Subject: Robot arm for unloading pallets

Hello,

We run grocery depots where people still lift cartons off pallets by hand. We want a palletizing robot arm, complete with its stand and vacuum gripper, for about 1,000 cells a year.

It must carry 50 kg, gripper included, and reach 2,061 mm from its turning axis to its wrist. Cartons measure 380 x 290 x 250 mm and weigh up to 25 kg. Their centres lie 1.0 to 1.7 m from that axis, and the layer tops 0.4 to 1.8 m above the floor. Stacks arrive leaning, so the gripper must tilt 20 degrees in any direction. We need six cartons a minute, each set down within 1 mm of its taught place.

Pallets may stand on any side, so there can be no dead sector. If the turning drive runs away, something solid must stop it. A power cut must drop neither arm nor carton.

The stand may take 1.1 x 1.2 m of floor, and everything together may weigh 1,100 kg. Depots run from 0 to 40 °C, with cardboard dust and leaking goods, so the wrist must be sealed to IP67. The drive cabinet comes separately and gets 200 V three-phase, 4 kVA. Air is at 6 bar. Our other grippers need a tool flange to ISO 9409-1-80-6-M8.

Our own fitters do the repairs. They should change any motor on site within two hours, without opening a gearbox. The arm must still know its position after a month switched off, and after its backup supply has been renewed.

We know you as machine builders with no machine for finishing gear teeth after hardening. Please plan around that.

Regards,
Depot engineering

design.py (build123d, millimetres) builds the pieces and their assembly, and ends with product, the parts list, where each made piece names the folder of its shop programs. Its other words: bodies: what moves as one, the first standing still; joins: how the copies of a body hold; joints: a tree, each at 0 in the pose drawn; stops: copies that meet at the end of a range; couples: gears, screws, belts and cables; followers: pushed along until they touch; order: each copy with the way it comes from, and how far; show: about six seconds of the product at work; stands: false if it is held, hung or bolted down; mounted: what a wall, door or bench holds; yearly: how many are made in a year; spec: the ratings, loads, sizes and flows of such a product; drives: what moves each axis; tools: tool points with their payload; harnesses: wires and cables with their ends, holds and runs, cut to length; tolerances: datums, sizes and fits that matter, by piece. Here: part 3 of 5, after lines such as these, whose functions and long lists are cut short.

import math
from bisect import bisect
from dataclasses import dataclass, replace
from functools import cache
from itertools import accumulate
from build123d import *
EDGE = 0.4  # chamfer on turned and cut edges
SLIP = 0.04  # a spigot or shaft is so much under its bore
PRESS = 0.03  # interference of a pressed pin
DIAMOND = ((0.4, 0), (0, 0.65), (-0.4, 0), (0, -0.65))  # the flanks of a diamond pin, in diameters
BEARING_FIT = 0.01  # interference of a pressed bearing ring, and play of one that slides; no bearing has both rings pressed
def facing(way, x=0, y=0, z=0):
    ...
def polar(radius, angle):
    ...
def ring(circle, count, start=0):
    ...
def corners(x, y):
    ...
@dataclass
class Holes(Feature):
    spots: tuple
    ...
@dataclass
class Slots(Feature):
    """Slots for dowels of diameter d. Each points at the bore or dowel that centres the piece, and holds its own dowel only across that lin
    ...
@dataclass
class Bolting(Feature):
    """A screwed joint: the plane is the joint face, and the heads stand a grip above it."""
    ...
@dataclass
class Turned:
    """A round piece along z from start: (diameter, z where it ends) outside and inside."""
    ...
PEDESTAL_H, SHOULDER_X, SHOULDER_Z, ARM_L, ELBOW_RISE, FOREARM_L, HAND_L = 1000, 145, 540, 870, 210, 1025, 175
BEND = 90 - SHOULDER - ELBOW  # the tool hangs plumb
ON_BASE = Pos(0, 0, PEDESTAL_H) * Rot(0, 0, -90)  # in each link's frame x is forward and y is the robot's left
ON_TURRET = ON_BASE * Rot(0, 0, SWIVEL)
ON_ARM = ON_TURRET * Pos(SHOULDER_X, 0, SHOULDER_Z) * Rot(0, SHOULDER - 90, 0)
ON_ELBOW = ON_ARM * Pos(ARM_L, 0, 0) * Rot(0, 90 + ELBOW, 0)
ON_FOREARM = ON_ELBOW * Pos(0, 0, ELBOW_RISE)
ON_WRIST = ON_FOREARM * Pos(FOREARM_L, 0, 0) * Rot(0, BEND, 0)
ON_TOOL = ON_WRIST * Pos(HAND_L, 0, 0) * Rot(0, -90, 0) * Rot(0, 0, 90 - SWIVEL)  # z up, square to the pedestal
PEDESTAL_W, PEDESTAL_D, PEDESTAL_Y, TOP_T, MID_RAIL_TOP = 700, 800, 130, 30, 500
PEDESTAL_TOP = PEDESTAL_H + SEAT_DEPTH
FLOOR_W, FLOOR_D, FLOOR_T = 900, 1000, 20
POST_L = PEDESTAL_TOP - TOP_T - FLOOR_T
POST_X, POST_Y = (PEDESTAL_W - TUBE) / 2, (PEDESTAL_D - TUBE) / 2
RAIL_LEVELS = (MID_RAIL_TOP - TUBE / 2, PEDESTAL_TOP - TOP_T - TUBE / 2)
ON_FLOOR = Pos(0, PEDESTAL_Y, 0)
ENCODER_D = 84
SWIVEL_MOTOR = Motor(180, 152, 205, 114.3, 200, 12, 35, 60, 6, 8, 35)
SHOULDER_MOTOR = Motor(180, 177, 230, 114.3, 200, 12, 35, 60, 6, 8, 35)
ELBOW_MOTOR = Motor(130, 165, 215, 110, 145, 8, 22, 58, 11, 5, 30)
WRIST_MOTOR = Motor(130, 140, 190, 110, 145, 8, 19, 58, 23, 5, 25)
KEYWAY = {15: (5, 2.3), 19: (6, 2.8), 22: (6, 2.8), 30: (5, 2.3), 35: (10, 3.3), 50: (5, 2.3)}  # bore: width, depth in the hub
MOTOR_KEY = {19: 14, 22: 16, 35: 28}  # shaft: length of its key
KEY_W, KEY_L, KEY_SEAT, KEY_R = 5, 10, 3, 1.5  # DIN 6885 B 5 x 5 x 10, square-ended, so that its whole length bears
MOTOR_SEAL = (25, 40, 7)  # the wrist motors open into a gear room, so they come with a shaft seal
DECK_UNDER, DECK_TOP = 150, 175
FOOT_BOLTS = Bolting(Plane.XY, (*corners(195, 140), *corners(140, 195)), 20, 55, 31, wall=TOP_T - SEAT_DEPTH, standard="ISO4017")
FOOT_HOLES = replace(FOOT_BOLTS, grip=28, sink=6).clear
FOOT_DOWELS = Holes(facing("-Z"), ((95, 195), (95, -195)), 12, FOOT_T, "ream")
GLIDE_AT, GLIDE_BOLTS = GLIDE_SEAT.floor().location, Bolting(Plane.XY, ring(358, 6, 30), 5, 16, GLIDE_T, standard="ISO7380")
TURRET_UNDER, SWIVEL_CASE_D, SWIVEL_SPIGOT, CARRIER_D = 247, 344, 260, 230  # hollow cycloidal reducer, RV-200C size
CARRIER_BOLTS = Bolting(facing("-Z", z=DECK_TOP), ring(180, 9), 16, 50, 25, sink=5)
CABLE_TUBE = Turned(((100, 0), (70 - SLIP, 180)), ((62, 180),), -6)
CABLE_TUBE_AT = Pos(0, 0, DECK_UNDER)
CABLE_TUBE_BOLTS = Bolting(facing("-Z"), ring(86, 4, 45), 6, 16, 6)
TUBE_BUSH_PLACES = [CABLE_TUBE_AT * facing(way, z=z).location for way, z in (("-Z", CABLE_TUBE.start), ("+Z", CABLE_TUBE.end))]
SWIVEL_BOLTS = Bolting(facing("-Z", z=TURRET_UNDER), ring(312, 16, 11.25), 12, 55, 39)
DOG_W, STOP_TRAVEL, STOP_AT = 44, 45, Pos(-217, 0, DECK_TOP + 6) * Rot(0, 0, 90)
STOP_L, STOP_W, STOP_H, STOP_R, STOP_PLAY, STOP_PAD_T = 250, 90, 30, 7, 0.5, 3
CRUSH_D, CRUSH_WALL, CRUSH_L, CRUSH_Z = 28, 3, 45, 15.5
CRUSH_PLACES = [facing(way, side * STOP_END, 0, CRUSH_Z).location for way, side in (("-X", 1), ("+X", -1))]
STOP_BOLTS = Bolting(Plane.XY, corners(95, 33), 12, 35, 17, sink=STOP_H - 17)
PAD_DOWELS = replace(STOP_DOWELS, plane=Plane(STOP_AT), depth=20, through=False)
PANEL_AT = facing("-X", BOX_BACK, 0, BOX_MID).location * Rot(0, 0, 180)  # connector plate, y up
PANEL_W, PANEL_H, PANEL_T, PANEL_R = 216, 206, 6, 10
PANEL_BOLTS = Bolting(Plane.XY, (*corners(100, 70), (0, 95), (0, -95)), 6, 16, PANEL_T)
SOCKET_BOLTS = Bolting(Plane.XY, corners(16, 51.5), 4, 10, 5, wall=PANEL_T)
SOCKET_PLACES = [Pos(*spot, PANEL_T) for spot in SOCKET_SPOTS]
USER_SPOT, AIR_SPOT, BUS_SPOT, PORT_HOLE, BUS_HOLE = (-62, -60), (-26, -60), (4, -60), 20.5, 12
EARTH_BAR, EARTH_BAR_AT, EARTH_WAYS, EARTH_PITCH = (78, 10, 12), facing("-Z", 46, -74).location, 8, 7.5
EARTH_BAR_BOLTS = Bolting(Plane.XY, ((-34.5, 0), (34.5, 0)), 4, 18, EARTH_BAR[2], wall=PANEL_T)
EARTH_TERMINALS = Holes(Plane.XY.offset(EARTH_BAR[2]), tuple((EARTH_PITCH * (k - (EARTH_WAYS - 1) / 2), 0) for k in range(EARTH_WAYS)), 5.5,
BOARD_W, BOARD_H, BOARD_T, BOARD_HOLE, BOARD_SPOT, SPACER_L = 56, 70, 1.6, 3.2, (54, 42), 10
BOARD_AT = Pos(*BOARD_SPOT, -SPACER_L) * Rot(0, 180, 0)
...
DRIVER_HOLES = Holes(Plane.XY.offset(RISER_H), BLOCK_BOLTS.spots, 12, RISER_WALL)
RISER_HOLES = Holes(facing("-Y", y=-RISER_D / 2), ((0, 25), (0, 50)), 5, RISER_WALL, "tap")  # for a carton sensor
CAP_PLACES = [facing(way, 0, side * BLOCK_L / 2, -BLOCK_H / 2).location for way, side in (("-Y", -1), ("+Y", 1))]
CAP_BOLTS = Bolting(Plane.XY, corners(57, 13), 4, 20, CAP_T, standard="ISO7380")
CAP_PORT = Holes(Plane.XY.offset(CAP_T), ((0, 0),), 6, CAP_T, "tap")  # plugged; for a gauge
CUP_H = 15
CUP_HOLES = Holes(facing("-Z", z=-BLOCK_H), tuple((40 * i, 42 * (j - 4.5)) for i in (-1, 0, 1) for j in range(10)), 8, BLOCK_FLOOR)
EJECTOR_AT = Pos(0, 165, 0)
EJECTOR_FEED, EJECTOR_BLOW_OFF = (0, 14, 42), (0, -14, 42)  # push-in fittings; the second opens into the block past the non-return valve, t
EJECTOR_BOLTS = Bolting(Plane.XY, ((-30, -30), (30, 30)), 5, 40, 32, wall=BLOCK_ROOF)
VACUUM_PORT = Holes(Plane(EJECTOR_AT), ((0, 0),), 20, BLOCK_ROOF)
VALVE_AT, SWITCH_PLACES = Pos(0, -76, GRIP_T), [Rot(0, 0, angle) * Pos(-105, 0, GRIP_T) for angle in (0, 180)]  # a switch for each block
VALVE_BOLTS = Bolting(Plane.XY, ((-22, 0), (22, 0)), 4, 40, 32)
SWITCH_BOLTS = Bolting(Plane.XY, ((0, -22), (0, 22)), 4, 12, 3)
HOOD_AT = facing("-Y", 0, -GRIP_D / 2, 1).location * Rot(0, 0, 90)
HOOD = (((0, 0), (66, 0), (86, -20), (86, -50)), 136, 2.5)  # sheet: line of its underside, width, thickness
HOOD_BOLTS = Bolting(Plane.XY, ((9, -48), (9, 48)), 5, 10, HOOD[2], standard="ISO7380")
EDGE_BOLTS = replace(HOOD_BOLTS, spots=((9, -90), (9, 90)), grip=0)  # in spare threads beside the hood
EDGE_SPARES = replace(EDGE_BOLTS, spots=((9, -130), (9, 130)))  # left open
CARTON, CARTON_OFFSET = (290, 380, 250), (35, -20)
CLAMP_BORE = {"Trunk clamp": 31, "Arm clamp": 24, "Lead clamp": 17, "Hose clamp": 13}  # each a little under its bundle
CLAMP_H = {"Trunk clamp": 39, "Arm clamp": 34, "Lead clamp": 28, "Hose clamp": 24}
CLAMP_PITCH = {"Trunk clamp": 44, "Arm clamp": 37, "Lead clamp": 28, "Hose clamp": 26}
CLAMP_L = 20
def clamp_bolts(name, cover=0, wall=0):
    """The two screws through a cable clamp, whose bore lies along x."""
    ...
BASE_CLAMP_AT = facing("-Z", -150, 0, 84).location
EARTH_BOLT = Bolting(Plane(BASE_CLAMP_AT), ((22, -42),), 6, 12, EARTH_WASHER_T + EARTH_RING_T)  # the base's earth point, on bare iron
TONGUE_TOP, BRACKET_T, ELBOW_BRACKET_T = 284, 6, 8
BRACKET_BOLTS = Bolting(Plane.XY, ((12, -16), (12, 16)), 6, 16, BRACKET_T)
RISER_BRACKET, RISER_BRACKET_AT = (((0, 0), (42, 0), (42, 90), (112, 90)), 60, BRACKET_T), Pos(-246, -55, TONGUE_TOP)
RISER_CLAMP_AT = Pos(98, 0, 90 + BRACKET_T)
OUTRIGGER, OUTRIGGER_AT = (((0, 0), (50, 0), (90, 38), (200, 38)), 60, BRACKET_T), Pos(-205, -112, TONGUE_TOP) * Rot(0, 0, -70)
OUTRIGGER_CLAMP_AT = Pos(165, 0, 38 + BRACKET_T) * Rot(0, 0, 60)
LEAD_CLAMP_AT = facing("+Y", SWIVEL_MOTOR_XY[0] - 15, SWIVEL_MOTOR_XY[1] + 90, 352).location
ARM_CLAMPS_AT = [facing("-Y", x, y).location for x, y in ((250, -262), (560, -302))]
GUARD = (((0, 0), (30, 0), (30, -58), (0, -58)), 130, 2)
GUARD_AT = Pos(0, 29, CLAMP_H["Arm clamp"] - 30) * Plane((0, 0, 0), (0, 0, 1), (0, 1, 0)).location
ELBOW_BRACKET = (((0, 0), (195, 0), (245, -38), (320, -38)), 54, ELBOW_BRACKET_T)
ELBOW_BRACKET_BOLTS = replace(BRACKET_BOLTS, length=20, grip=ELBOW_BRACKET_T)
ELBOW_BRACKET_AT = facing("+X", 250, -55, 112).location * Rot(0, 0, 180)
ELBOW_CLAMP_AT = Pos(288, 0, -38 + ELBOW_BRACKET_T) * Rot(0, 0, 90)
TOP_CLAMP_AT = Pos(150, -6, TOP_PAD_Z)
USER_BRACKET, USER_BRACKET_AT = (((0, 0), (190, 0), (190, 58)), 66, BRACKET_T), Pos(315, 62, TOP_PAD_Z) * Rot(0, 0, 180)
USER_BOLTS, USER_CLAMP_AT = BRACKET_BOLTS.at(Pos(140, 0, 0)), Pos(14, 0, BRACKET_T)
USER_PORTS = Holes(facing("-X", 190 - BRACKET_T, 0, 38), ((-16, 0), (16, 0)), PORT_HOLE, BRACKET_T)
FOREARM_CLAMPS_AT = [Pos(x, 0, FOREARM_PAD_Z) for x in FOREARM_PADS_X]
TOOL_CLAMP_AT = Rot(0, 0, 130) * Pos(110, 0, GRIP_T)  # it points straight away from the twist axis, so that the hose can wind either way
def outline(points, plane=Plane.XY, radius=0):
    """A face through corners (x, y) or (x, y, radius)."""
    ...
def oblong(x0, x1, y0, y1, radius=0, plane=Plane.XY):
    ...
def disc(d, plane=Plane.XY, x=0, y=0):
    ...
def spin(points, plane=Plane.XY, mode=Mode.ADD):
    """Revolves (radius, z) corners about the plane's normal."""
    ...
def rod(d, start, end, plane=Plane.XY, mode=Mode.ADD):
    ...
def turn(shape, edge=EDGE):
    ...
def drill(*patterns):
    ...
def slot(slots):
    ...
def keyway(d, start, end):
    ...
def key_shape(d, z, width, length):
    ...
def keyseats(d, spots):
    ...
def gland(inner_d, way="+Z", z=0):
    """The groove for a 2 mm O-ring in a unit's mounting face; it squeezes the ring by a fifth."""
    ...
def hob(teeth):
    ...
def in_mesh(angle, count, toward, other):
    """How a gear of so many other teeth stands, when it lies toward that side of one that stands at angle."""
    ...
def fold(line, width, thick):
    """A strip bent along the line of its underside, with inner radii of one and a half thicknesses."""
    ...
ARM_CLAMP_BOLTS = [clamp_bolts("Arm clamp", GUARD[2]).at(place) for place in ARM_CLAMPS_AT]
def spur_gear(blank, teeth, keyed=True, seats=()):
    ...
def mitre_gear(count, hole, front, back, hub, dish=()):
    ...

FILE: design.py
def make_twist_mitre():
    return mitre_gear(*TWIST_MITRE)


def end_hole(shaft, way="+Z"):
    return replace(END_BOLT, plane=facing(way, z=shaft.end if way == "+Z" else shaft.start)).tapped


def make_bend_shaft():
    with BuildPart() as shaft:
        turn(BEND_SHAFT)
        keyseats(30, BEND_SHAFT_KEYS)
    return shaft.part


def make_twist_shaft():
    with BuildPart() as shaft:
        turn(TWIST_SHAFT)
        keyseats(15, TWIST_SHAFT_KEYS)
        drill(end_hole(TWIST_SHAFT), end_hole(TWIST_SHAFT, "-Z"))
    return shaft.part


def make_ring_nut():
    with BuildPart() as nut:
        turn(RING_NUT, 0)
        drill(NUT_HOLES)
    return nut.part


def make_spacer_tube():
    with BuildPart() as tube:
        with BuildSketch():
            Circle(SPACER_TUBE[1] / 2)
            Circle(SPACER_TUBE[0] / 2, mode=Mode.SUBTRACT)
        extrude(amount=SPACER_TUBE[2])
    return tube.part


def make_bearing_spacer():
    with BuildPart() as spacer:
        turn(BEARING_SPACER)
    return spacer.part


def make_cross_shaft():
    with BuildPart() as shaft:
        turn(CROSS_SHAFT)
        keyseats(15, CROSS_KEYS)
        drill(end_hole(CROSS_SHAFT), end_hole(CROSS_SHAFT, "-Z"))
    return shaft.part


def make_stop_pin():
    with BuildPart() as pin:
        turn(STOP_PIN, 1)
    return pin.part


def make_idler_pin():
    with BuildPart() as pin:
        turn(IDLER_PIN)
        drill(end_hole(IDLER_PIN))
    return pin.part


def make_cartridge():
    with BuildPart() as cartridge:
        turn(CARTRIDGE)
        drill(CARTRIDGE_BOLTS.clear)
    return cartridge.part


# ================================================================ brackets and guards
RISER_CLAMP_BOLTS = clamp_bolts("Trunk clamp", wall=BRACKET_T).at(RISER_CLAMP_AT)
OUTRIGGER_CLAMP_BOLTS = clamp_bolts("Arm clamp", wall=BRACKET_T).at(OUTRIGGER_CLAMP_AT)
ELBOW_CLAMP_BOLTS = clamp_bolts("Arm clamp", wall=ELBOW_BRACKET_T).at(ELBOW_CLAMP_AT)
USER_CLAMP_BOLTS = clamp_bolts("Hose clamp", wall=BRACKET_T).at(USER_CLAMP_AT)
GUARD_HOLES = replace(clamp_bolts("Arm clamp", GUARD[2]).clear, depth=GUARD[2]).at(GUARD_AT.inverse())


def bracket(strip, *holes):
    with BuildPart() as sheet:
        fold(*strip)
        drill(*holes)
    return sheet.part

def make_trunk_bracket():
    return bracket(RISER_BRACKET, BRACKET_BOLTS.clear, RISER_CLAMP_BOLTS.tapped)


def make_shoulder_outrigger():
    return bracket(OUTRIGGER, BRACKET_BOLTS.clear, OUTRIGGER_CLAMP_BOLTS.tapped)


def make_elbow_outrigger():
    with BuildPart() as strip:
        fold(*ELBOW_BRACKET)
        sides, ends = strip.edges().group_by(Axis.Y), strip.edges().filter_by(Axis.Y).group_by(Axis.X)
        chamfer(sides[0] + sides[-1] + ends[0] + ends[-1], EDGE)
        drill(ELBOW_BRACKET_BOLTS.clear, ELBOW_CLAMP_BOLTS.tapped)
    return strip.part


def make_user_bracket():
    return bracket(USER_BRACKET, USER_BOLTS.clear, USER_PORTS, USER_CLAMP_BOLTS.tapped)


def make_cable_guard():
    return bracket(GUARD, GUARD_HOLES)


def make_hood():
    return bracket(HOOD, HOOD_BOLTS.clear)


# ================================================================ gripper
ADAPTER_DOWEL = replace(TOOL_DOWEL, plane=Plane.XY, depth=9, through=False)  # for a diamond pin, as the spigot centres the adapter
GRIP_SIDE = ((GRIP_BAR_W, 0), (GRIP_BAR_W, GRIP_BAR_D), (GRIP_W, GRIP_BAR_D), (GRIP_W, GRIP_D))
GRIP_OUTLINE = [(side * width / 2, y - GRIP_D / 2, 10) for side in (1, -1) for width, y in GRIP_SIDE[::side]]
ADAPTER_HOLES = replace(TOOL_BOLTS, grip=ADAPTER_L).clear
COUPLING_HOLES = [GRIP_BOLTS.clear, replace(GRIP_BOLTS.clear, spots=TOOL_BOLTS.spots), Holes(GRIP_BOLTS.clear.plane, GRIP_DOWELS.spots, DOWEL_PASSAGE, COUPLING_T)]
GRIP_TOP = Plane.XY.offset(GRIP_T)
GRIP_THROUGH = [Holes(GRIP_TOP, TOOL_BOLTS.spots, 15, GRIP_T), Holes(GRIP_TOP, GRIP_DOWELS.spots[:1], GRIP_DOWELS.d, GRIP_T, "ream"), GRIP_BOLTS.at(GRIP_TOP.location).tapped,
                *(RISER_BOLTS.at(place).clear for place in RISER_PLACES)]
GRIP_SLOT = Slots(GRIP_TOP, GRIP_DOWELS.spots[1:], GRIP_DOWELS.d, 16, GRIP_DOWELS.spots[0])
GRIP_TAPPED = [VALVE_BOLTS.at(VALVE_AT).tapped, *(SWITCH_BOLTS.at(place).tapped for place in SWITCH_PLACES), clamp_bolts("Hose clamp").at(TOOL_CLAMP_AT).tapped]
GRIP_EDGE = [bolts.at(HOOD_AT).tapped for bolts in (HOOD_BOLTS, EDGE_BOLTS, EDGE_SPARES)]


def make_adapter():
    with BuildPart() as adapter:
        turn(ADAPTER)
        drill(ADAPTER_HOLES, ADAPTER_DOWEL, GRIP_DOWELS)
    return adapter.part


def make_coupling_plate():
    with BuildPart() as plate:
        with BuildSketch():
            RectangleRounded(COUPLING_W, COUPLING_D, COUPLING_R)
        extrude(amount=COUPLING_T)
        drill(*COUPLING_HOLES)
    return plate.part


def make_gripper_plate():
    with BuildPart() as plate:
        extrude(outline(GRIP_OUTLINE), GRIP_T)
        chamfer(plate.edges().filter_by(Plane.XY), EDGE)
        drill(*GRIP_THROUGH, *GRIP_TAPPED, *GRIP_EDGE)
        slot(GRIP_SLOT)
    return plate.part


def make_riser():
    with BuildPart() as riser:
        with BuildSketch(facing("+X", z=RISER_H / 2)):
            Rectangle(RISER_D, RISER_H)
            Rectangle(RISER_D - 2 * RISER_WALL, RISER_H - 2 * RISER_WALL, mode=Mode.SUBTRACT)
        extrude(amount=RISER_L / 2, both=True)
        drill(RISER_BOLTS.tapped, BLOCK_BOLTS.clear, DRIVER_HOLES, RISER_HOLES)
    return riser.part


BLOCK_OUTLINE = [(sx * x, sy * y) for sx, sy in corners(1, 1) for x, y in ((BLOCK_W / 2, BLOCK_H / 2 - BLOCK_BEVEL), (BLOCK_W / 2 - BLOCK_BEVEL, BLOCK_H / 2))[::sx * sy]]
CHAMBER_SIDE = ((CHAMBER_W, BLOCK_FLOOR - BLOCK_H / 2), (CHAMBER_W, -BAY_H / 2), (BAY_W, -BAY_H / 2), (BAY_W, BAY_H / 2), (CHAMBER_W, BAY_H / 2), (CHAMBER_W, BLOCK_H / 2 - BLOCK_ROOF))
CHAMBER = [(side * width / 2, z) for side in (1, -1) for width, z in CHAMBER_SIDE[::side]]


def make_suction_block():
    with BuildPart() as block:
        middle = facing("-Y", z=-BLOCK_H / 2)
        extrude(outline(BLOCK_OUTLINE, middle), BLOCK_L / 2, both=True)
        extrude(outline(CHAMBER, middle), BLOCK_L / 2, both=True, mode=Mode.SUBTRACT)
        drill(CUP_HOLES, VACUUM_PORT, BLOCK_BOLTS.tapped, EJECTOR_BOLTS.at(EJECTOR_AT).tapped, *(CAP_BOLTS.at(place).tapped for place in CAP_PLACES))
    return block.part


def make_end_cap():
    with BuildPart() as cap:
        extrude(outline(BLOCK_OUTLINE, radius=CAP_R), CAP_T)
        drill(CAP_BOLTS.clear, CAP_PORT)
    return cap.part


def hexagon(across, plane=Plane.XY, sides=6):
    return outline(ring(across / math.cos(math.pi / sides), sides, 0 if sides == 6 else 180 / sides), plane)


def rotor_line(motor, gap=0):
    """Journal, magnet drum, brake disc and encoder disc, from the flange back."""
    r, back = motor.shaft / 2 + 3, -motor.body
    steps = ((r, -24), (0.27 * motor.square, back + 52), (r, back + 30), (0.33 * motor.square, back + 22), (6, 24 - motor.length), (24, 21 - motor.length))
    line = [(r + gap / 4, 6)]
    for (a, z), (b, _) in zip(steps, (*steps[1:], (-gap, 0))):
        line += [(a + (gap if len(line) > 1 else gap / 4), z + math.copysign(gap, b - a)), (b + gap, z + math.copysign(gap, b - a))]
    return line


def motor_end_hole(motor):
    return Holes(Plane.XY.offset(motor.reach), ((0, 0),), motor.end_screw, {5: 14, 8: 19}[motor.end_screw], "tap", False)


def make_motor(motor):
    half, flange = motor.square / 2, motor.bolts.grip
    with BuildPart() as stator:
        extrude(outline(corners(half, half), radius=12), -flange)
        extrude(hexagon(motor.square - 5, sides=8), 50 - motor.body)
        extrude(hexagon(motor.square - 1, sides=8), -flange - 10)
        extrude(hexagon(motor.square - 1, Plane.XY.offset(62 - motor.body), 8), -14)
        spin(((0, 6), (motor.spigot / 2 - 0.5, 6), ((motor.spigot - SLIP) / 2, 5.5), ((motor.spigot - SLIP) / 2, -8), (half - 4, 50 - motor.body), (half - 4, -motor.body, 8),
              (ENCODER_D / 2 + 6, -motor.body), (ENCODER_D / 2 + 6, -motor.body - 14), (ENCODER_D / 2, -motor.body - 14), (ENCODER_D / 2, -motor.length, 6), (0, -motor.length)))
        for (x, _, z), box, d in ((motor.power, motor.plug // 2 + 7, motor.plug + 2), (motor.signal, 13, 19)):  # the two round sockets
            extrude(outline(corners(box, box), facing("+X", x - 10, 0, z), 4), -22)
            rod(d, -10, 0, facing("+X", x, 0, z))
        for r, z in ((half - 4, 14 - motor.body), (ENCODER_D / 2, 9 - motor.length)):  # seams of the brake's cover and the encoder's cap
            revolve(oblong(r - 0.8, r + 0.5, z, z + 1, plane=Plane.XZ.rotated((0, 0, 30))), Axis.Z, 300, mode=Mode.SUBTRACT)
        for spot in ring(ENCODER_D + 24, 4, 45):  # heads of the tie bolts
            extrude(disc(8, facing("-Z", z=-motor.body), *spot), 4, both=True)
        plate = facing("+X", half - 2.5, 0, -50) if motor is WRIST_MOTOR else facing("-Z", z=-motor.length)
        extrude(outline(corners(17, 13), plate, 2), 0.5)  # rating plate
        spin([(0, 6), *rotor_line(motor, 0.4)], mode=Mode.SUBTRACT)
        if motor is WRIST_MOTOR:
            rod(MOTOR_SEAL[1], 6 - MOTOR_SEAL[2], 6, mode=Mode.SUBTRACT)
        gland(motor.spigot)
        drill(motor.bolts.clear)
    return stator.part


def make_rotor(motor):
    r, (width, depth) = (motor.shaft - SLIP / 2) / 2, KEYWAY[motor.shaft]
    with BuildPart() as rotor:
        spin([(0, motor.reach), (r - 0.5, motor.reach), (r, motor.reach - 0.5), (r, motor.shoulder), *[(motor.shaft / 2 + 3, motor.shoulder)] * (motor.shoulder > 6), *rotor_line(motor)])
        extrude(key_shape(motor.shaft, motor.shoulder + 2 + MOTOR_KEY[motor.shaft] / 2, width - SLIP, MOTOR_KEY[motor.shaft]), KEY_SEAT + depth - 0.3)
        drill(motor_end_hole(motor))
    return rotor.part


def race(r, z0, z1, gap=0):
    """The ridge by which a unit's main bearing holds one part in the other, going up."""
    return [(r + gap, z0 - gap), (r + 2 + gap, z0 - gap), (r + 2 + gap, z1 + gap), (r + gap, z1 + gap)]


def unit_case(bore_r, spigot, back, flange, thick, body, top, bearing, *holes, seal=0):
    with BuildPart() as case:
        r = (spigot - SLIP) / 2
        shoulder = [(body / 2, thick), (body / 2, top)] if top > thick else []
        spin([(bore_r + 0.1, -back), (r - 1, -back), (r, 1 - back), (r, 0), (flange / 2, 0), (flange / 2, thick, 1), *shoulder, (bore_r + 0.1, top), *race(bore_r, *bearing, 0.1)[::-1]])
        gland(seal or spigot, "-Z")
        drill(*holes)
    return case.part


SWIVEL_UNIT_AT = SWIVEL_SEAT.plane.location
CARRIER_TAPPED = CARRIER_BOLTS.at(SWIVEL_UNIT_AT.inverse()).tapped


def make_swivel_case():
    return unit_case(CARRIER_D / 2, SWIVEL_SPIGOT, 25, SWIVEL_CASE_D, SWIVEL_BOLTS.grip, 280, 61, (5, 45), SWIVEL_BOLTS.at(SWIVEL_UNIT_AT.inverse()).clear)


def make_swivel_carrier():
    r, face = (CARRIER_D - SLIP) / 2, TURRET_UNDER - DECK_TOP
    with BuildPart() as carrier:
        spin([(37.5, 0.1), (52, 0.1), (52, -15), (r, -15), *race(r, 5, 45), (r, face - 1), (r - 1, face),
              (36.6, face), (36.6, face - 2.7), (35.1, face - 2.7), (35.1, face - 6), (37.5, face - 6)])  # seat of the O-ring round the cable tube
        drill(CARRIER_TAPPED)
    return carrier.part


def make_centre_gear():
    return spur_gear(Turned(((103.9, 264), (92, CENTRE_TEETH.start), (CENTRE_TEETH.tip, CENTRE_TEETH.end), (85, 304), (80 + BEARING_FIT, 314)), ((72, 314),), TURRET_UNDER), CENTRE_TEETH, False)


def cycloidal_discs(unit, gap=0, mode=Mode.ADD):
    inner = unit.planet.radius + unit.pinion.radius + unit.output / 16 + 3
    revolve(oblong(inner - gap, unit.output / 2 + 3, 4 - gap, unit.thick - 4 + gap, plane=Plane.XZ), Axis.Z, mode=mode)


def make_cycloidal_case(unit, *dowels):
    body = unit_case(unit.output / 2, unit.spigot, unit.back, unit.flange, unit.thick, unit.spigot, unit.face - 7, (0, unit.thick), unit.case_bolts.clear, *dowels)
    with BuildPart() as case:
        add(body)
        cycloidal_discs(unit)
    return case.part


def crank_spots(unit):
    return [polar(unit.planet.radius + unit.pinion.radius, angle) for angle in CRANK_ANGLES]


def crank_line(unit, gap=0):
    r = unit.output / 16
    return [(0, 8 - unit.back - gap), (r + gap, 8 - unit.back - gap), *race(r, 0, unit.thick, gap), (r + gap, unit.planet.start + 1), (0, unit.planet.start + 1)]


def make_cycloidal_carrier(unit):
    r, floor = (unit.output - SLIP) / 2, unit.planet.start - 3
    with BuildPart() as carrier:
        spin([(unit.hole / 2, 2 - unit.back), (r, 2 - unit.back), *race(r, 0, unit.thick), (r, unit.face - 1), (r - 1, unit.face), (unit.hole / 2, unit.face)])
        for spot in crank_spots(unit):
            rod(unit.planet.tip + 2, floor, unit.face, facing("+Z", *spot), Mode.SUBTRACT)
            spin(crank_line(unit, 0.05), facing("+Z", *spot), Mode.SUBTRACT)
        cycloidal_discs(unit, 0.2, Mode.SUBTRACT)
        gland(unit.seal, z=unit.face)
        drill(unit.output_bolts.tapped)
    return carrier.part


def make_crank(unit):
    with BuildPart() as crank:
        rod(unit.planet.core, unit.planet.start, unit.planet.end)
        spin(crank_line(unit))
        hob(unit.planet)
    return crank.part


def make_roll_case():
    return unit_case(55, 116, 5, 160, 73, 160, 73, (30, 60), ROLL_CASE_BOLTS.tapped, seal=144)  # the O-ring lies outside the screws


def make_roll_output():
    face = FOREARM_X - NOSE_X
    with BuildPart() as output:
        spin([(33.1, 3), (55, 3), *race(55, 30, 60), (55, face), (35 - SLIP / 2, face), (35 - SLIP / 2, face + 4), (21, face + 4), (21, 66), (33.1, 66), *race(33, 20, 50, 0.1)[::-1]])
        gland(102, z=face)
        drill(ROLL_OUTPUT_BOLTS.clear)
    return output.part


def make_roll_input():
    with BuildPart() as hollow:
        spin([(25, -10), (33, -10), *race(33, 20, 50), (33, 65), (19, 65), (19, 12.5), (25, 12.5)])
        keyway(50, -10, 12.5)
    return hollow.part


BEND_RACE, TWIST_RACE = (2, 36), (-8, 18)
BEND_OUTPUT_TAPPED = replace(BEND_OUTPUT_BOLTS, plane=Plane.XY.offset(BEND_FACE)).tapped
TWIST_OUTPUT_TAPPED = replace(FLANGE_BOLTS, plane=Plane.XY.offset(TWIST_FACE)).tapped
BEND_ECCENTRIC = Turned(((30 - SLIP / 2, -3), (36, 38)), start=-15.8)  # the mitre's seat, and the eccentric shaft, which runs in two bearings of the output
TWIST_ECCENTRIC = Turned(((15 - SLIP / 2, -14), (24, 20)), start=-25.8)


def make_bend_case():
    return unit_case(BEND_OUTPUT_D / 2, 124, BEND_BACK, BEND_FLANGE_D, BEND_CASE_BOLTS.grip, 128, BEND_FACE - 4, BEND_RACE, BEND_CASE_BOLTS.clear)


def make_twist_case():
    return unit_case(TWIST_OUTPUT_D / 2, 110, TWIST_BACK, 138, TWIST_CASE_BOLTS.grip, 108, TWIST_FACE - 2, TWIST_RACE, TWIST_CASE_BOLTS.clear)


def journal(shaft, gap=0):
    (_, shoulder), (d, _) = shaft.outside
    return [(0, shoulder + 1), (d / 2 + gap, shoulder + 1), *race(d / 2, shoulder + 8, shaft.end - 8, gap), (d / 2 + gap, shaft.end + gap), (0, shaft.end + gap)]


def wrist_output(d, back, bearing, shaft, hub, *holes):
    """The carrier of a single-stage cycloidal reducer with its two discs; the hub of the mitre reaches into its back."""
    face = holes[0].plane.origin.Z
    with BuildPart() as output:
        spin([(0, 1 - back), (d / 2, 1 - back), *race(d / 2, *bearing), (d / 2, face), (20, face), (20, face - 4), (0, face - 4)])
        rod(hub + 4, -back, shaft.outside[0][1] + 1, mode=Mode.SUBTRACT)
        spin(journal(shaft, 0.05), mode=Mode.SUBTRACT)
        drill(*holes)
    return output.part


def make_bend_output():
    return wrist_output(BEND_OUTPUT_D, BEND_BACK, BEND_RACE, BEND_ECCENTRIC, BEND_MITRE[4], BEND_OUTPUT_TAPPED, HUB_DOWELS)


def make_twist_output():
    return wrist_output(TWIST_OUTPUT_D, TWIST_BACK, TWIST_RACE, TWIST_ECCENTRIC, TWIST_MITRE[4], TWIST_OUTPUT_TAPPED)


def make_eccentric(shaft):
    d, shoulder = shaft.outside[0]
    with BuildPart() as eccentric:
        turn(shaft)
        spin(journal(shaft))
        extrude(outline(corners((KEY_W - SLIP) / 2, KEY_L / 2), facing("+X", round(d) / 2 - KEY_SEAT, 0, (shaft.start + shoulder) / 2)), KEY_W)
        drill(end_hole(shaft, "-Z"))
    return eccentric.part


# ================================================================ bought: standard parts and fittings
CAP_HEADS = {3: (5.5, 2.5), 4: (7, 3), 5: (8.5, 4), 6: (10, 5), 8: (13, 6), 10: (16, 8), 12: (18, 10), 16: (24, 14)}  # head, socket
BEARINGS = {"6816": (80, 100, 10), "6811": (55, 72, 9), "6810": (50, 65, 7), "7906": (30, 47, 9), "6806": (30, 42, 7), "6802": (15, 24, 5), "6702": (15, 21, 4), "6002": (15, 32, 9)}
BEARING_KINDS = {"7906": "matched angular contact", "6702": "sealed, life-greased ball", "6816": "sealed, life-greased ball"}


@cache
def make_screw(standard, d, length):
    with BuildPart() as screw:
        tip = min(0.12 * d, 0.6)
        shank = [(0, -length), (d / 2 - tip, -length), (d / 2, tip - length), (d / 2, 0)]
        if standard == "ISO4017":
            spin([*shank, (0.75 * d, 0), (0.87 * d, 1.9), (0.87 * d, 0.625 * d - 1.9), (0.74 * d, 0.625 * d), (0, 0.625 * d)])
            extrude(hexagon(1.5 * d + 0.02), length, both=True, mode=Mode.INTERSECT)
        elif standard == "ISO7380":
            spin([*shank, (0.95 * d, 0), (0.95 * d, 0.1 * d), (0.75 * d, 0.42 * d, 0.5 * d), (0.42 * d, 0.55 * d), (0, 0.55 * d)])
            extrude(hexagon(0.6 * d, Plane.XY.offset(0.2 * d)), d, mode=Mode.SUBTRACT)
        else:
            head, socket = CAP_HEADS[d]
            spin([*shank, (head / 2, 0), (head / 2, 0.9 * d), (head / 2 - 0.09 * d, d), (0, d)])
            extrude(hexagon(socket, Plane.XY.offset(0.45 * d)), d, mode=Mode.SUBTRACT)
    return screw.part


def spun(*line):
    with BuildPart() as part:
        spin(line)
    return part.part


def make_washer(hole, d, thick):
    return spun((hole / 2, 0), (d / 2, 0), (d / 2, thick), (hole / 2, thick))


def make_circlip():
    hole, d, thick = CIRCLIP
    with BuildPart() as clip:
        with BuildSketch():
            Circle(d / 2)
            with Locations((d / 2 - 2, 0)):
                RectangleRounded(8, 18, 2)
            Circle(hole / 2, mode=Mode.SUBTRACT)
            with Locations((d / 2 - 1.5, 0)):
                Rectangle(12, 4, mode=Mode.SUBTRACT)
                with GridLocations(0, 11, 1, 2):
                    Circle(1.25, mode=Mode.SUBTRACT)
        extrude(amount=thick)
    return clip.part


def make_wave_spring():
    hole, d, thick = WAVE_SPRING
    low, high = -0.1, SPRING_ROOM - thick + 0.1
    with BuildPart() as spring:
        with BuildSketch(Plane.XZ):
            with BuildLine():
                for lift in (0, thick):
                    Spline([(d * (k - 2) / 4, (high if k % 2 else low) + lift) for k in range(5)], tangents=[(1, 0)] * 5)
                for x in (-d / 2, d / 2):
                    Line((x, low), (x, low + thick))
            make_face()
        extrude(amount=d, both=True)
        extrude(disc(d - 0.1) - disc(hole), 2 * SPRING_ROOM, both=True, mode=Mode.INTERSECT)
    return spring.part


def raceway(name, gap=0):
    """Up the outside of the inner ring, with the groove in which the balls run."""
    hole, d, width = BEARINGS[name]
    r = (hole + 0.32 * (d - hole)) / 2 + gap
    return [(r, 0.3), (r, 0.3 * width), (r - 0.5, 0.4 * width), (r - 0.5, 0.6 * width), (r, 0.7 * width), (r, width - 0.3)]


def make_inner_ring(name):
    hole, _, width = BEARINGS[name]
    (r, _), *groove, _ = raceway(name)
    return spun((hole / 2, 0), (r, 0), *groove, (r, width), (hole / 2, width))


def make_outer_ring(name):
    hole, d, width = BEARINGS[name]
    r = (d - 0.28 * (d - hole)) / 2
    return spun((r, 0.3), (r, 0), (d / 2, 0), (d / 2, width), (r, width), (r, width - 0.3), *raceway(name, 0.02)[::-1])


def make_lip_seal(shaft, d, width, wall=1.5):
    r, lip = shaft / 2, (shaft + d) / 4 - wall / 1.5
    return spun((r + wall / 1.5, 0), (d / 2, 0), (d / 2, width), (d / 2 - wall, width), (d / 2 - wall, wall), (lip, wall), (lip, width - 1), (r, width - 1), (r, width - 2.5))


def make_o_ring(spigot):
    with BuildPart() as seal:
        with Locations((0, 0, -0.7)):
            Torus(spigot / 2 + 1.3, 1)
    return seal.part


def make_dowel(d, length):
    return spun((0, 0), (0.4 * d, 0), (d / 2, 0.1 * d), (d / 2, length - 0.1 * d), (0.4 * d, length), (0, length))


def make_diamond_pin(d, length, deep):
    """Its shank is pressed in so deep, and ends just under the face. Its head bears on two lands, at +y and -y, and gives way along x."""
    shank = deep - EDGE
    with BuildPart() as pin:
        add(make_dowel(d + PRESS, length))
        with BuildSketch(Plane.XY.offset(shank)):
            Circle(d)
            add(Circle((d - SLIP) / 2, mode=Mode.PRIVATE) & outline([(d * x, d * y) for x, y in DIAMOND]), mode=Mode.SUBTRACT)
        extrude(amount=length - shank, mode=Mode.SUBTRACT)
    return pin.part


def make_key():
    with BuildPart() as key:
        extrude(outline(corners(KEY_W / 2, KEY_L / 2), facing("+X", -KEY_SEAT)), KEY_W)
    return key.part


def make_grease_plug(d, length):
    with BuildPart() as plug:
        spin(((0, -length), (d / 2, -length), (d / 2, 0), (d / 2 + 2, 0), (d / 2 + 2, 3, 1), (0, 3)))
        extrude(hexagon(d / 2), 3, mode=Mode.SUBTRACT)
    return plug.part


def make_buffer():
    return spun((0, -14), (5, -14), (5, 0), (BUFFER_D / 2, 0), (BUFFER_D / 2, BUFFER_H, 3), (0, BUFFER_H))


def make_stop_pad():
    r = CRUSH_D / 2 - CRUSH_WALL + 0.05
    return spun((0, -6), (r - 1, -6), (r, -5), (r, 0), (CRUSH_D / 2, 0), (CRUSH_D / 2, STOP_PAD_T, 1), (0, STOP_PAD_T))


def make_tube_bush():
    r = (CABLE_TUBE.inside[0][0] + 0.1) / 2
    return spun((r - 2, -14), (r - 0.5, -14), (r, -13), (r, 0), (r + 3.5, 0), (r + 3.5, 6, 2), (r - 4, 6, 5), (r - 4, -6, 10))


def make_earth_bar():
    length, width, height = EARTH_BAR
    with BuildPart() as bar:
        extrude(outline(corners(length / 2, width / 2)), height)
        for x, _ in EARTH_TERMINALS.spots:  # the clamping screws
            rod(5.5, 0, width / 2 + 3, facing("+Y", x, 0, height / 2))
        drill(EARTH_TERMINALS, EARTH_BAR_BOLTS.clear)
    return bar.part


def make_front_cap():
    r = FRONT_SEAT.steps[1][0] / 2
    return spun((0, 5), (r - 2.5, 5), (r - 2.5, 0), (r, 0), (r, 7), (0, 7))


def barb(r, wall):
    """A hollow nipple that snaps through a wall."""
    return (r - 2, -wall - 2.5), (r - 0.4, -wall - 2.5), (r + 0.6, -wall), (r, -wall), (r, 0)


def make_bus_cap():
    r = BUS_HOLE / 2
    return spun((0, 0), (r - 2, 0), *barb(r, PANEL_T), (9, 0), (9, 2, 1), (0, 2))


def make_base_socket():
    with BuildPart() as socket:
        extrude(outline(corners(21.5, 56.5), radius=4), SOCKET_BOLTS.grip)
        extrude(outline(corners(20, 46), radius=4), 29)
        extrude(outline(corners(17, 42), radius=3), -16)
        extrude(outline(corners(17, 42), Plane.XY.offset(18), 3), 11, mode=Mode.SUBTRACT)
        drill(SOCKET_BOLTS.clear)
    return socket.part


def make_bulkhead(passage):
    with BuildPart() as union:
        spin(((passage / 2, -16), (10, -16), (10, 0), (9, 5), (9, 16), (passage / 2, 16)))
        extrude(hexagon(24) - disc(16), 5)
    return union.part


def make_lock_nut():
    with BuildPart() as nut:
        extrude(hexagon(24) - disc(20), 5)
    return nut.part


def make_spacer():
    with BuildPart() as spacer:
        extrude(hexagon(5.5), SPACER_L)
        rod(3, -PANEL_T, 0)
        rod(3, 3, SPACER_L, mode=Mode.SUBTRACT)
    return spacer.part


def make_battery():
    with BuildPart() as pack:
        extrude(outline(corners(BATTERY[0] / 2, BATTERY[1] / 2), radius=5), BATTERY[2])
    return pack.part


def make_battery_clip():
    half, top = BATTERY[0] / 2, CLIP_T + BATTERY[2]
    with BuildPart() as clip:
        extrude(outline(corners(29, 14), radius=3), CLIP_T)
        for side in (-1, 1):  # two spring jaws
            jaw = ((half + 1, 0), (half - 0.3, top - 4), (half + 1.5, top))
            extrude(outline([(side * x, z) for x, z in jaw] + [(side * (x + CLIP_T), z) for x, z in jaw[::-1]], Plane.XZ), 14, both=True)
        drill(BATTERY_BOLTS.clear)
    return clip.part


def make_clamp(name):
    with BuildPart() as clamp:
        extrude(outline(corners(CLAMP_L / 2, CLAMP_PITCH[name] / 2 + 6), radius=3), CLAMP_H[name])
        rod(CLAMP_BORE[name], -CLAMP_L, CLAMP_L, facing("+X", z=CLAMP_H[name] / 2), Mode.SUBTRACT)
        drill(clamp_bolts(name).clear)
    return clamp.part


def make_cup():
    return spun(*barb(CUP_HOLES.d / 2, BLOCK_FLOOR), (9, 0), (14, 4), (9, 8), (16, CUP_H - 1), (16, CUP_H), (14.5, CUP_H), (7, 8), (11.5, 4), (8, 1.5), (2, 1.5))


def make_ejector():
    with BuildPart() as ejector:
        extrude(outline(corners(38, 38), radius=8), EJECTOR_BOLTS.grip)
        rod(26, 0, 62, facing("+Y", z=17))  # silencer
        for x, y, height in (EJECTOR_FEED, EJECTOR_BLOW_OFF):
            rod(14, 0, height, facing("+Z", x, y))
        rod(20, 0, 8, mode=Mode.SUBTRACT)
        gland(24, "-Z")
        drill(EJECTOR_BOLTS.clear)
    return ejector.part


def make_valve():
    with BuildPart() as valve:
        extrude(outline(corners(30, 20), radius=2), VALVE_BOLTS.grip)
        extrude(outline(corners(15, 14), radius=3), 50)
        drill(VALVE_BOLTS.clear)
    return valve.part


def make_vacuum_switch():
    with BuildPart() as switch:
        extrude(outline(corners(12, 28), radius=3), SWITCH_BOLTS.grip)
        extrude(outline(corners(15, 15), radius=2), 30)
        extrude(oblong(-11, 11, 12, 26, plane=facing("+X", 14.5)), 1, mode=Mode.SUBTRACT)  # display
        drill(SWITCH_BOLTS.clear)
    return switch.part


def make_carton():
    with BuildPart() as carton:
        extrude(outline(corners(CARTON[0] / 2, CARTON[1] / 2), radius=3), -CARTON[2])
        extrude(outline(corners(CARTON[0] / 2 - 4, CARTON[1] / 2 - 4), Plane.XY.offset(-4)), 8 - CARTON[2], mode=Mode.SUBTRACT)
    return carton.part


# ================================================================ where everything sits
def up(z):
    return Pos(0, 0, z)


def turned(angle):
    return Rot(0, 0, angle)


FLIP = Rot(180, 0, 0)
ON_PANEL, ON_STOP, ON_PLATE, ON_GRIP = ON_BASE * PANEL_AT, ON_BASE * STOP_AT, ON_ELBOW * PLATE_AT, ON_TOOL * GRIP_AT
ON_BLOCKS = [ON_GRIP * place for place in RISER_PLACES]
ALONG_FOREARM = ON_FOREARM * facing("+X").location
FROM_WRIST = ON_FOREARM * facing("-X", FOREARM_L).location
ON_RETAINER, ON_TUBES = ON_FOREARM * SHAFT_SEAT.plane.location * up(NIP), ALONG_FOREARM * up(TWIST_WHEEL_X + TWIST_WHEEL.end)
ROLL_UNIT, BEND_UNIT, TWIST_UNIT = ON_FOREARM * ROLL_UNIT_AT, ON_FOREARM * BEND_UNIT_AT, ON_WRIST * TWIST_UNIT_AT
SHOULDER_OUTPUT, ELBOW_OUTPUT = ON_ARM * SHOULDER_OUTPUT_AT, ON_ARM * ELBOW_OUTPUT_AT
MOTORS = {"swivel": (SWIVEL_MOTOR, ON_TURRET * SWIVEL_MOTOR_AT), "shoulder": (SHOULDER_MOTOR, ON_TURRET * SHOULDER_MOTOR_AT), "elbow": (ELBOW_MOTOR, ON_ELBOW * ELBOW_MOTOR_AT),
          **{axis: (WRIST_MOTOR, ON_PLATE * place) for axis, place in WRIST_MOTORS_AT.items()}}
ROTORS = {"swivel": ON_TURRET * Pos(*SWIVEL_MOTOR_XY, SWIVEL_MOTOR_Z) * turned(in_mesh(0, CENTRE_TEETH.count, SWIVEL_MOTOR_ANGLE, SWIVEL_PINION_TEETH.count)) * FLIP,
          "shoulder": SHOULDER_OUTPUT * up(SHOULDER_FACE_Y - SHOULDER_MOTOR_Y), "elbow": ELBOW_OUTPUT * up(ELBOW_FACE_Y - ELBOW_MOTOR_Y),
          **{axis: ON_PLATE * Pos(*WRIST_MOTOR_SPOTS[axis]) * turned(in_mesh(0, wheel.count, WRIST_MOTOR_ANGLES[axis], pinion.count)) for axis, (pinion, wheel) in WRIST_STAGES.items()}}

CRANKS = {axis: {f"{axis} crank {k + 1}": frame * Pos(*spot) * turned(in_mesh(0, pinion.count, angle, unit.planet.count)) for k, (spot, angle) in enumerate(zip(crank_spots(unit), CRANK_ANGLES))}
          for axis, unit, pinion, frame in (("shoulder", SHOULDER_UNIT, SHOULDER_PINION_TEETH, SHOULDER_OUTPUT), ("elbow", ELBOW_UNIT, ELBOW_PINION_TEETH, ELBOW_OUTPUT))}
IDLER_TURN = in_mesh(90 - BEND, CROSS_TEETH.count, 0, CROSS_TEETH.count)
LOWER_TURN = in_mesh(IDLER_TURN, CROSS_TEETH.count, 0, CROSS_TEETH.count)
CROSS = {"upper cross shaft": ON_WRIST * CROSS_AT[0] * turned(90 - BEND), "lower cross shaft": ON_WRIST * CROSS_AT[1] * turned(LOWER_TURN)}
IDLER = ON_WRIST * IDLER_AT * up(CROSS_GEAR_Y) * turned(IDLER_TURN)
BEND_INPUT = ON_FOREARM * facing("-Y", FOREARM_L).location * turned(90)  # both inputs from the apex of their mitre gears
TWIST_INPUT = ON_WRIST * facing("+X", CROSS_X).location * turned(90 - LOWER_TURN)
TWIST_MITRES = {"twist shaft": FROM_WRIST, **CROSS, "twist input": TWIST_INPUT}
BEND_MITRES = {"bend shaft": FROM_WRIST, "bend input": BEND_INPUT}
END_CLAMPS = [*((body, place * up(TWIST_MITRE[2]) * FLIP) for body, place in TWIST_MITRES.items()), *((body, place * up(CROSS_GEAR_Y + CROSS_GEAR.end)) for body, place in CROSS.items()),
              ("wrist", IDLER * up(9)), ("twist shaft", ALONG_FOREARM * up(TWIST_BEARING_X) * FLIP)]
PINION_CLAMPS = [(f"{axis} rotor", ROTORS[axis] * up(WRIST_MOTOR.shoulder + WRIST_PINION.end)) for axis in ("bend", "twist")]
MITRE_CLAMPS = [("bend input", BEND_INPUT * up(BEND_MITRE[2]) * FLIP)]
PORTS = [("frame", [ON_PANEL * Pos(*spot, PANEL_T) for spot in (USER_SPOT, AIR_SPOT)]), ("upper arm", [ON_ELBOW * USER_BRACKET_AT * place for place in USER_PORTS.places])]
HOLDS = {"base": ("Trunk clamp", "frame", ON_BASE * BASE_CLAMP_AT), "turret": ("Trunk clamp", "turret", ON_TURRET * RISER_BRACKET_AT * RISER_CLAMP_AT),
         "shoulder": ("Arm clamp", "turret", ON_TURRET * OUTRIGGER_AT * OUTRIGGER_CLAMP_AT), "low": ("Arm clamp", "lower arm", ON_ARM * ARM_CLAMPS_AT[0]),
         "high": ("Arm clamp", "lower arm", ON_ARM * ARM_CLAMPS_AT[1]), "elbow": ("Arm clamp", "upper arm", ON_ELBOW * ELBOW_BRACKET_AT * ELBOW_CLAMP_AT),
         "top": ("Arm clamp", "upper arm", ON_ELBOW * TOP_CLAMP_AT), "forearm": ("Hose clamp", "forearm", ON_FOREARM * FOREARM_CLAMPS_AT[0]), "tool": ("Hose clamp", "tool", ON_GRIP * TOOL_CLAMP_AT),
         "lead": ("Lead clamp", "turret", ON_TURRET * LEAD_CLAMP_AT), "user": ("Hose clamp", "upper arm", ON_ELBOW * USER_BRACKET_AT * USER_CLAMP_AT)}
BEARING_SEATS = {  # the inner ring's body, the outer ring's, and the place
    "6816": [("centre gear", "turret", ON_TURRET * up(304))],
    "6810": [("wrist", "forearm", ON_FOREARM * CHEEK_SEAT.floor(1).location)],
    "6811": [("roll input", "upper arm", ALONG_FOREARM * up(ROLL_WHEEL_X + ROLL_WHEEL.outside[1][1]))],
    "7906": [("bend shaft", "forearm", ON_RETAINER * up(z)) for z in (-18, -9)],
    "6806": [("bend shaft", "roll input", ALONG_FOREARM * up(ROLL_WHEEL_X))],
    "6802": [("twist shaft", "bend shaft", ALONG_FOREARM * up(BEND_SHAFT_X + BEND_SHAFT.inside[1][1])), ("twist shaft", "upper arm", ALONG_FOREARM * up(TWIST_BEARING_X))],
    "6702": [("twist shaft", "bend shaft", ON_TUBES * up(SPACER_TUBE[2]))],
    "6002": [*((body, "wrist", place * up(z)) for body, place in CROSS.items() for z in (CARTRIDGE.start, BEARING_SPACER.end)), ("wrist", "idler", IDLER)]}


def on(body, *places):
    return [(body, place) for place in places]


def at_holes(body, frame, *patterns):
    return [(body, frame * place) for holes in patterns for place in holes.places]


# Screws of reducers and motors are class 12.9. They get that class's torque in iron and steel, and in the three diameters of aluminium thread of the elbow case and forearm screws;
# every other screw that goes into aluminium, or bears on it, is tightened as 8.8, and those of reducers and motors have over two diameters of thread in the castings.
# The ring nuts and all but the earthing screws go in with a locking compound, which also seals the threads that reach grease, oil or vacuum.
SCREWS = {  # the body, its frame, and the screwed joints
    "Foot bolt": ("frame", ON_BASE, FOOT_BOLTS),
    "Carrier screw": ("frame", ON_BASE, CARRIER_BOLTS),
    "Cable tube screw": ("frame", ON_BASE * CABLE_TUBE_AT, CABLE_TUBE_BOLTS),
    "Glide plate screw": ("frame", ON_BASE * GLIDE_AT, GLIDE_BOLTS),
    "Connector plate screw": ("frame", ON_PANEL, PANEL_BOLTS),
    "Socket screw": ("frame", ON_PANEL, *(SOCKET_BOLTS.at(place) for place in SOCKET_PLACES)),
    "Earth screw": ("frame", ON_BASE, EARTH_BOLT),
    "Earth bar screw": ("frame", ON_PANEL * EARTH_BAR_AT, EARTH_BAR_BOLTS),
    "Stop screw": ("frame", ON_STOP, STOP_BOLTS),
    "Board screw": ("frame", ON_PANEL * BOARD_AT, BOARD_BOLTS),
    "Battery screw": ("frame", ON_PANEL * BATTERY_AT, BATTERY_BOLTS),
    "Base clamp screw": ("frame", HOLDS["base"][2], clamp_bolts("Trunk clamp")),
    "Swivel case screw": ("turret", ON_TURRET, SWIVEL_BOLTS),
    "Swivel motor screw": ("turret", MOTORS["swivel"][1], SWIVEL_MOTOR.bolts),
    "Swivel pinion screw": ("swivel rotor", ROTORS["swivel"], Bolting(Plane.XY.offset(SWIVEL_MOTOR.reach), ((0, 0),), 8, 130, 116)),
    "Shoulder case screw": ("turret", ON_TURRET * SHOULDER_CASE_AT, SHOULDER_UNIT.case_bolts),
    "Shoulder motor screw": ("turret", MOTORS["shoulder"][1], SHOULDER_MOTOR.bolts),
    "Shoulder pinion screw": ("shoulder rotor", ROTORS["shoulder"], Bolting(Plane.XY.offset(SHOULDER_MOTOR.reach), ((0, 0),), 8, 110, 96)),
    "Turret bracket screw": ("turret", ON_TURRET, BRACKET_BOLTS.at(RISER_BRACKET_AT), BRACKET_BOLTS.at(OUTRIGGER_AT)),
    "Turret clamp screw": ("turret", HOLDS["turret"][2], clamp_bolts("Trunk clamp")),
    "Shoulder clamp screw": ("turret", HOLDS["shoulder"][2], clamp_bolts("Arm clamp")),
    "Lead clamp screw": ("turret", HOLDS["lead"][2], clamp_bolts("Lead clamp")),
    "Turret spare screw": ("turret", ON_TURRET, *TURRET_SPARES),
    "Arm spare screw": ("lower arm", ON_ARM, ARM_SPARES),
    "Hub screw": ("lower arm", SHOULDER_OUTPUT, SHOULDER_UNIT.output_bolts),
    "Head screw": ("lower arm", ELBOW_OUTPUT, ELBOW_UNIT.output_bolts),
    "Guard screw": ("lower arm", ON_ARM, *ARM_CLAMP_BOLTS),
    "Elbow case screw": ("upper arm", ON_ELBOW * ELBOW_CASE_AT, ELBOW_UNIT.case_bolts),
    "Elbow spare screw": ("upper arm", ON_ELBOW, HUB_SPARE),
    "Elbow motor screw": ("upper arm", MOTORS["elbow"][1], ELBOW_MOTOR.bolts),
    "Elbow pinion screw": ("elbow rotor", ROTORS["elbow"], Bolting(Plane.XY.offset(ELBOW_MOTOR.reach), ((0, 0),), 5, 70, 58)),
    "Elbow bracket screw": ("upper arm", ON_ELBOW * ELBOW_BRACKET_AT, ELBOW_BRACKET_BOLTS),
    "User bracket screw": ("upper arm", ON_ELBOW * USER_BRACKET_AT, USER_BOLTS),
    "User clamp screw": ("upper arm", HOLDS["user"][2], clamp_bolts("Hose clamp")),
    "Elbow clamp screw": ("upper arm", HOLDS["elbow"][2], clamp_bolts("Arm clamp")),
    "Top clamp screw": ("upper arm", HOLDS["top"][2], clamp_bolts("Arm clamp")),
    "Motor plate screw": ("upper arm", ON_PLATE, PLATE_BOLTS),
    "Wrist motor screw": ("upper arm", ON_PLATE, *WRIST_MOTOR_BOLTS),
    "Roll pinion screw": ("roll rotor", ROTORS["roll"], Bolting(Plane.XY.offset(WRIST_MOTOR.reach), ((0, 0),), 5, 40, 30)),
    "Roll case screw": ("upper arm", ROLL_UNIT, ROLL_CASE_BOLTS),
    "Forearm screw": ("forearm", ROLL_UNIT, ROLL_OUTPUT_BOLTS),
    "Retainer screw": ("forearm", ON_RETAINER, RETAINER_BOLTS),
    "Forearm clamp screw": ("forearm", HOLDS["forearm"][2], clamp_bolts("Hose clamp")),
    "Bend case screw": ("forearm", BEND_UNIT, BEND_CASE_BOLTS),
    "Cover rim screw": ("wrist", ON_WRIST * ROUND_COVER_AT, ROUND_COVER_BOLTS),
    "Cover hub screw": ("wrist", ON_WRIST * ROUND_COVER_AT, BEND_OUTPUT_BOLTS),
    "Cartridge screw": ("wrist", ON_WRIST, *(CARTRIDGE_BOLTS.at(place) for place in CROSS_AT)),
    "Gear cover screw": ("wrist", ON_WRIST * GEAR_COVER_AT, GEAR_COVER_BOLTS),
    "Twist case screw": ("wrist", TWIST_UNIT, TWIST_CASE_BOLTS),
    "Flange screw": ("tool", ON_TOOL, FLANGE_BOLTS),
    "Adapter screw": ("tool", ON_TOOL, TOOL_BOLTS),
    "Gripper plate screw": ("tool", ON_TOOL * COUPLING_AT, GRIP_BOLTS),
    "Riser screw": ("tool", ON_GRIP, *(RISER_BOLTS.at(place) for place in RISER_PLACES)),
    "Block screw": ("tool", ON_GRIP, *(BLOCK_BOLTS.at(place) for place in RISER_PLACES)),
    "End cap screw": ("tool", ON_GRIP, *(CAP_BOLTS.at(block * cap) for block in RISER_PLACES for cap in CAP_PLACES)),
    "Ejector screw": ("tool", ON_GRIP, *(EJECTOR_BOLTS.at(place * EJECTOR_AT) for place in RISER_PLACES)),
    "Valve screw": ("tool", ON_GRIP * VALVE_AT, VALVE_BOLTS),
    "Switch screw": ("tool", ON_GRIP, *(SWITCH_BOLTS.at(place) for place in SWITCH_PLACES)),
    "Hood screw": ("tool", ON_GRIP * HOOD_AT, HOOD_BOLTS),
    "Edge screw": ("tool", ON_GRIP * HOOD_AT, EDGE_BOLTS),
    "Tool clamp screw": ("tool", HOLDS["tool"][2], clamp_bolts("Hose clamp"))}

PLACES = {  # every copy of every piece: its body and its place
    "Floor plate": on("frame", ON_FLOOR),
    "Post": on("frame", *(ON_FLOOR * Pos(x, y, FLOOR_T + POST_L / 2) * turned(180 * (y < 0)) for x, y in corners(POST_X, POST_Y))),
    "Cross rail": on("frame", *(ON_FLOOR * facing("+X", 0, y, z).location for z in RAIL_LEVELS for y in (-POST_Y, POST_Y))),
    "Side rail": on("frame", *(ON_FLOOR * facing("-Y", x, 0, z).location for z in RAIL_LEVELS for x in (-POST_X, POST_X))),
    "Top plate": on("frame", ON_FLOOR * up(PEDESTAL_TOP - TOP_T)),
    "Corner guard": on("frame", *(ON_FLOOR * Pos(*spot, PEDESTAL_TOP) * turned(90 * k) for k, spot in enumerate(corners(PEDESTAL_W / 2, PEDESTAL_D / 2)))),
    "Foot dowel": at_holes("frame", ON_BASE * up(15), FOOT_DOWELS),
    "Foot washer": at_holes("frame", ON_BASE, FOOT_HOLES),
    "Base": on("frame", ON_BASE),
    "Glide plate": on("frame", ON_BASE * GLIDE_AT),
    "Cable tube": on("frame", ON_BASE * CABLE_TUBE_AT),
    "Tube bush": on("frame", *(ON_BASE * place for place in TUBE_BUSH_PLACES)),
    "Stop block": on("frame", ON_STOP),
    "Stop dowel": at_holes("frame", ON_BASE * up(-PAD_DOWELS.depth), PAD_DOWELS),
    "Crush tube": on("frame", *(ON_STOP * place for place in CRUSH_PLACES)),
    "Stop pad": on("frame", *(ON_STOP * place * up(CRUSH_L) for place in CRUSH_PLACES)),
    "Stop slider": on("swivel stop", ON_STOP),
    "Connector plate": on("frame", ON_PANEL),
    "Base socket": on("frame", *(ON_PANEL * place for place in SOCKET_PLACES)),
    "User socket": [(body, places[0]) for body, places in PORTS],
    "Air union": [(body, places[1]) for body, places in PORTS],
    "Lock nut": [(body, place * up(-PANEL_T) * FLIP) for body, places in PORTS for place in places],
    "Fieldbus cap": on("frame", ON_PANEL * Pos(*BUS_SPOT, PANEL_T)),
    "Board spacer": at_holes("frame", ON_PANEL, SPACER_HOLES),
    "Battery board": on("frame", ON_PANEL * BOARD_AT),
    "Battery clip": on("frame", ON_PANEL * BATTERY_AT),
    "Battery": on("frame", ON_PANEL * BATTERY_AT * up(CLIP_T)),
    "Earth washer": at_holes("frame", ON_BASE, EARTH_BOLT.tapped),
    "Earth bar": on("frame", ON_PANEL * EARTH_BAR_AT),
    "Swivel carrier": on("frame", ON_BASE * SWIVEL_UNIT_AT),
    "Swivel case": on("turret", ON_TURRET * SWIVEL_UNIT_AT),
    "Centre gear": on("centre gear", ON_TURRET),
    "Turret": on("turret", ON_TURRET),
    "Tube seal": on("turret", ON_TURRET * up(326) * FLIP),
    "Pinion seal": on("turret", *(MOTORS[axis][1] * up(10) for axis in ("swivel", "shoulder"))),
    "Needle bearing": on("turret", ON_TURRET * PINION_SEAT.floor().location),
    "Swivel motor": on("turret", MOTORS["swivel"][1]),
    "Swivel rotor": on("swivel rotor", ROTORS["swivel"]),
    "Swivel pinion": on("swivel rotor", ROTORS["swivel"]),
    "Shoulder motor": on("turret", MOTORS["shoulder"][1]),
    "Shoulder rotor": on("shoulder rotor", ROTORS["shoulder"]),
    "Shoulder pinion": on("shoulder rotor", ROTORS["shoulder"]),
    "Shoulder case": on("turret", ON_TURRET * SHOULDER_CASE_AT),
    "Shoulder carrier": on("lower arm", SHOULDER_OUTPUT),
    "Shoulder crank": list(CRANKS["shoulder"].items()),
    "Lower arm": on("lower arm", ON_ARM),
    "Buffer": on("turret", *(ON_TURRET * place for place in BUFFER_PLACES)),
    "Stop pin": on("lower arm", ON_ARM * STOP_PIN_SEAT.plane.location),
    "Stop sleeve": on("lower arm", ON_ARM * STOP_PIN_SEAT.plane.location),
    "Elbow carrier": on("lower arm", ELBOW_OUTPUT),
    "Elbow crank": list(CRANKS["elbow"].items()),
    "Elbow case": on("upper arm", ON_ELBOW * ELBOW_CASE_AT),
    "Elbow dowel": on("upper arm", *(ON_ELBOW * ELBOW_CASE_AT * Rot(0, 0, angle) * Pos(ELBOW_DOWEL_R, 0, -ELBOW_DOWEL_HOLES.depth) for angle in ELBOW_DOWEL_ANGLES)),
    "Elbow housing": on("upper arm", ON_ELBOW),
    "Elbow seal": on("upper arm", MOTORS["elbow"][1] * up(15)),
    "Elbow motor": on("upper arm", MOTORS["elbow"][1]),
    "Elbow rotor": on("elbow rotor", ROTORS["elbow"]),
    "Elbow pinion": on("elbow rotor", ROTORS["elbow"]),
    "Motor plate": on("upper arm", ON_PLATE),
    "Plate dowel": at_holes("upper arm", ON_ELBOW * Pos(CASE_DOWELS.depth, 0, 0), CASE_DOWELS),
    "Wrist motor": on("upper arm", *(MOTORS[axis][1] for axis in WRIST_MOTORS_AT)),
    "Motor seal": on("upper arm", *(MOTORS[axis][1] * up(6 - MOTOR_SEAL[2]) for axis in WRIST_MOTORS_AT)),
    "Wrist rotor": [(f"{axis} rotor", ROTORS[axis]) for axis in WRIST_MOTORS_AT],
    "Roll pinion": on("roll rotor", ROTORS["roll"]),
    "Wrist pinion": [("bend rotor", ROTORS["bend"] * up(WRIST_MOTOR.shoulder + WRIST_PINION.end) * FLIP), ("twist rotor", ROTORS["twist"] * up(WRIST_MOTOR.shoulder))],
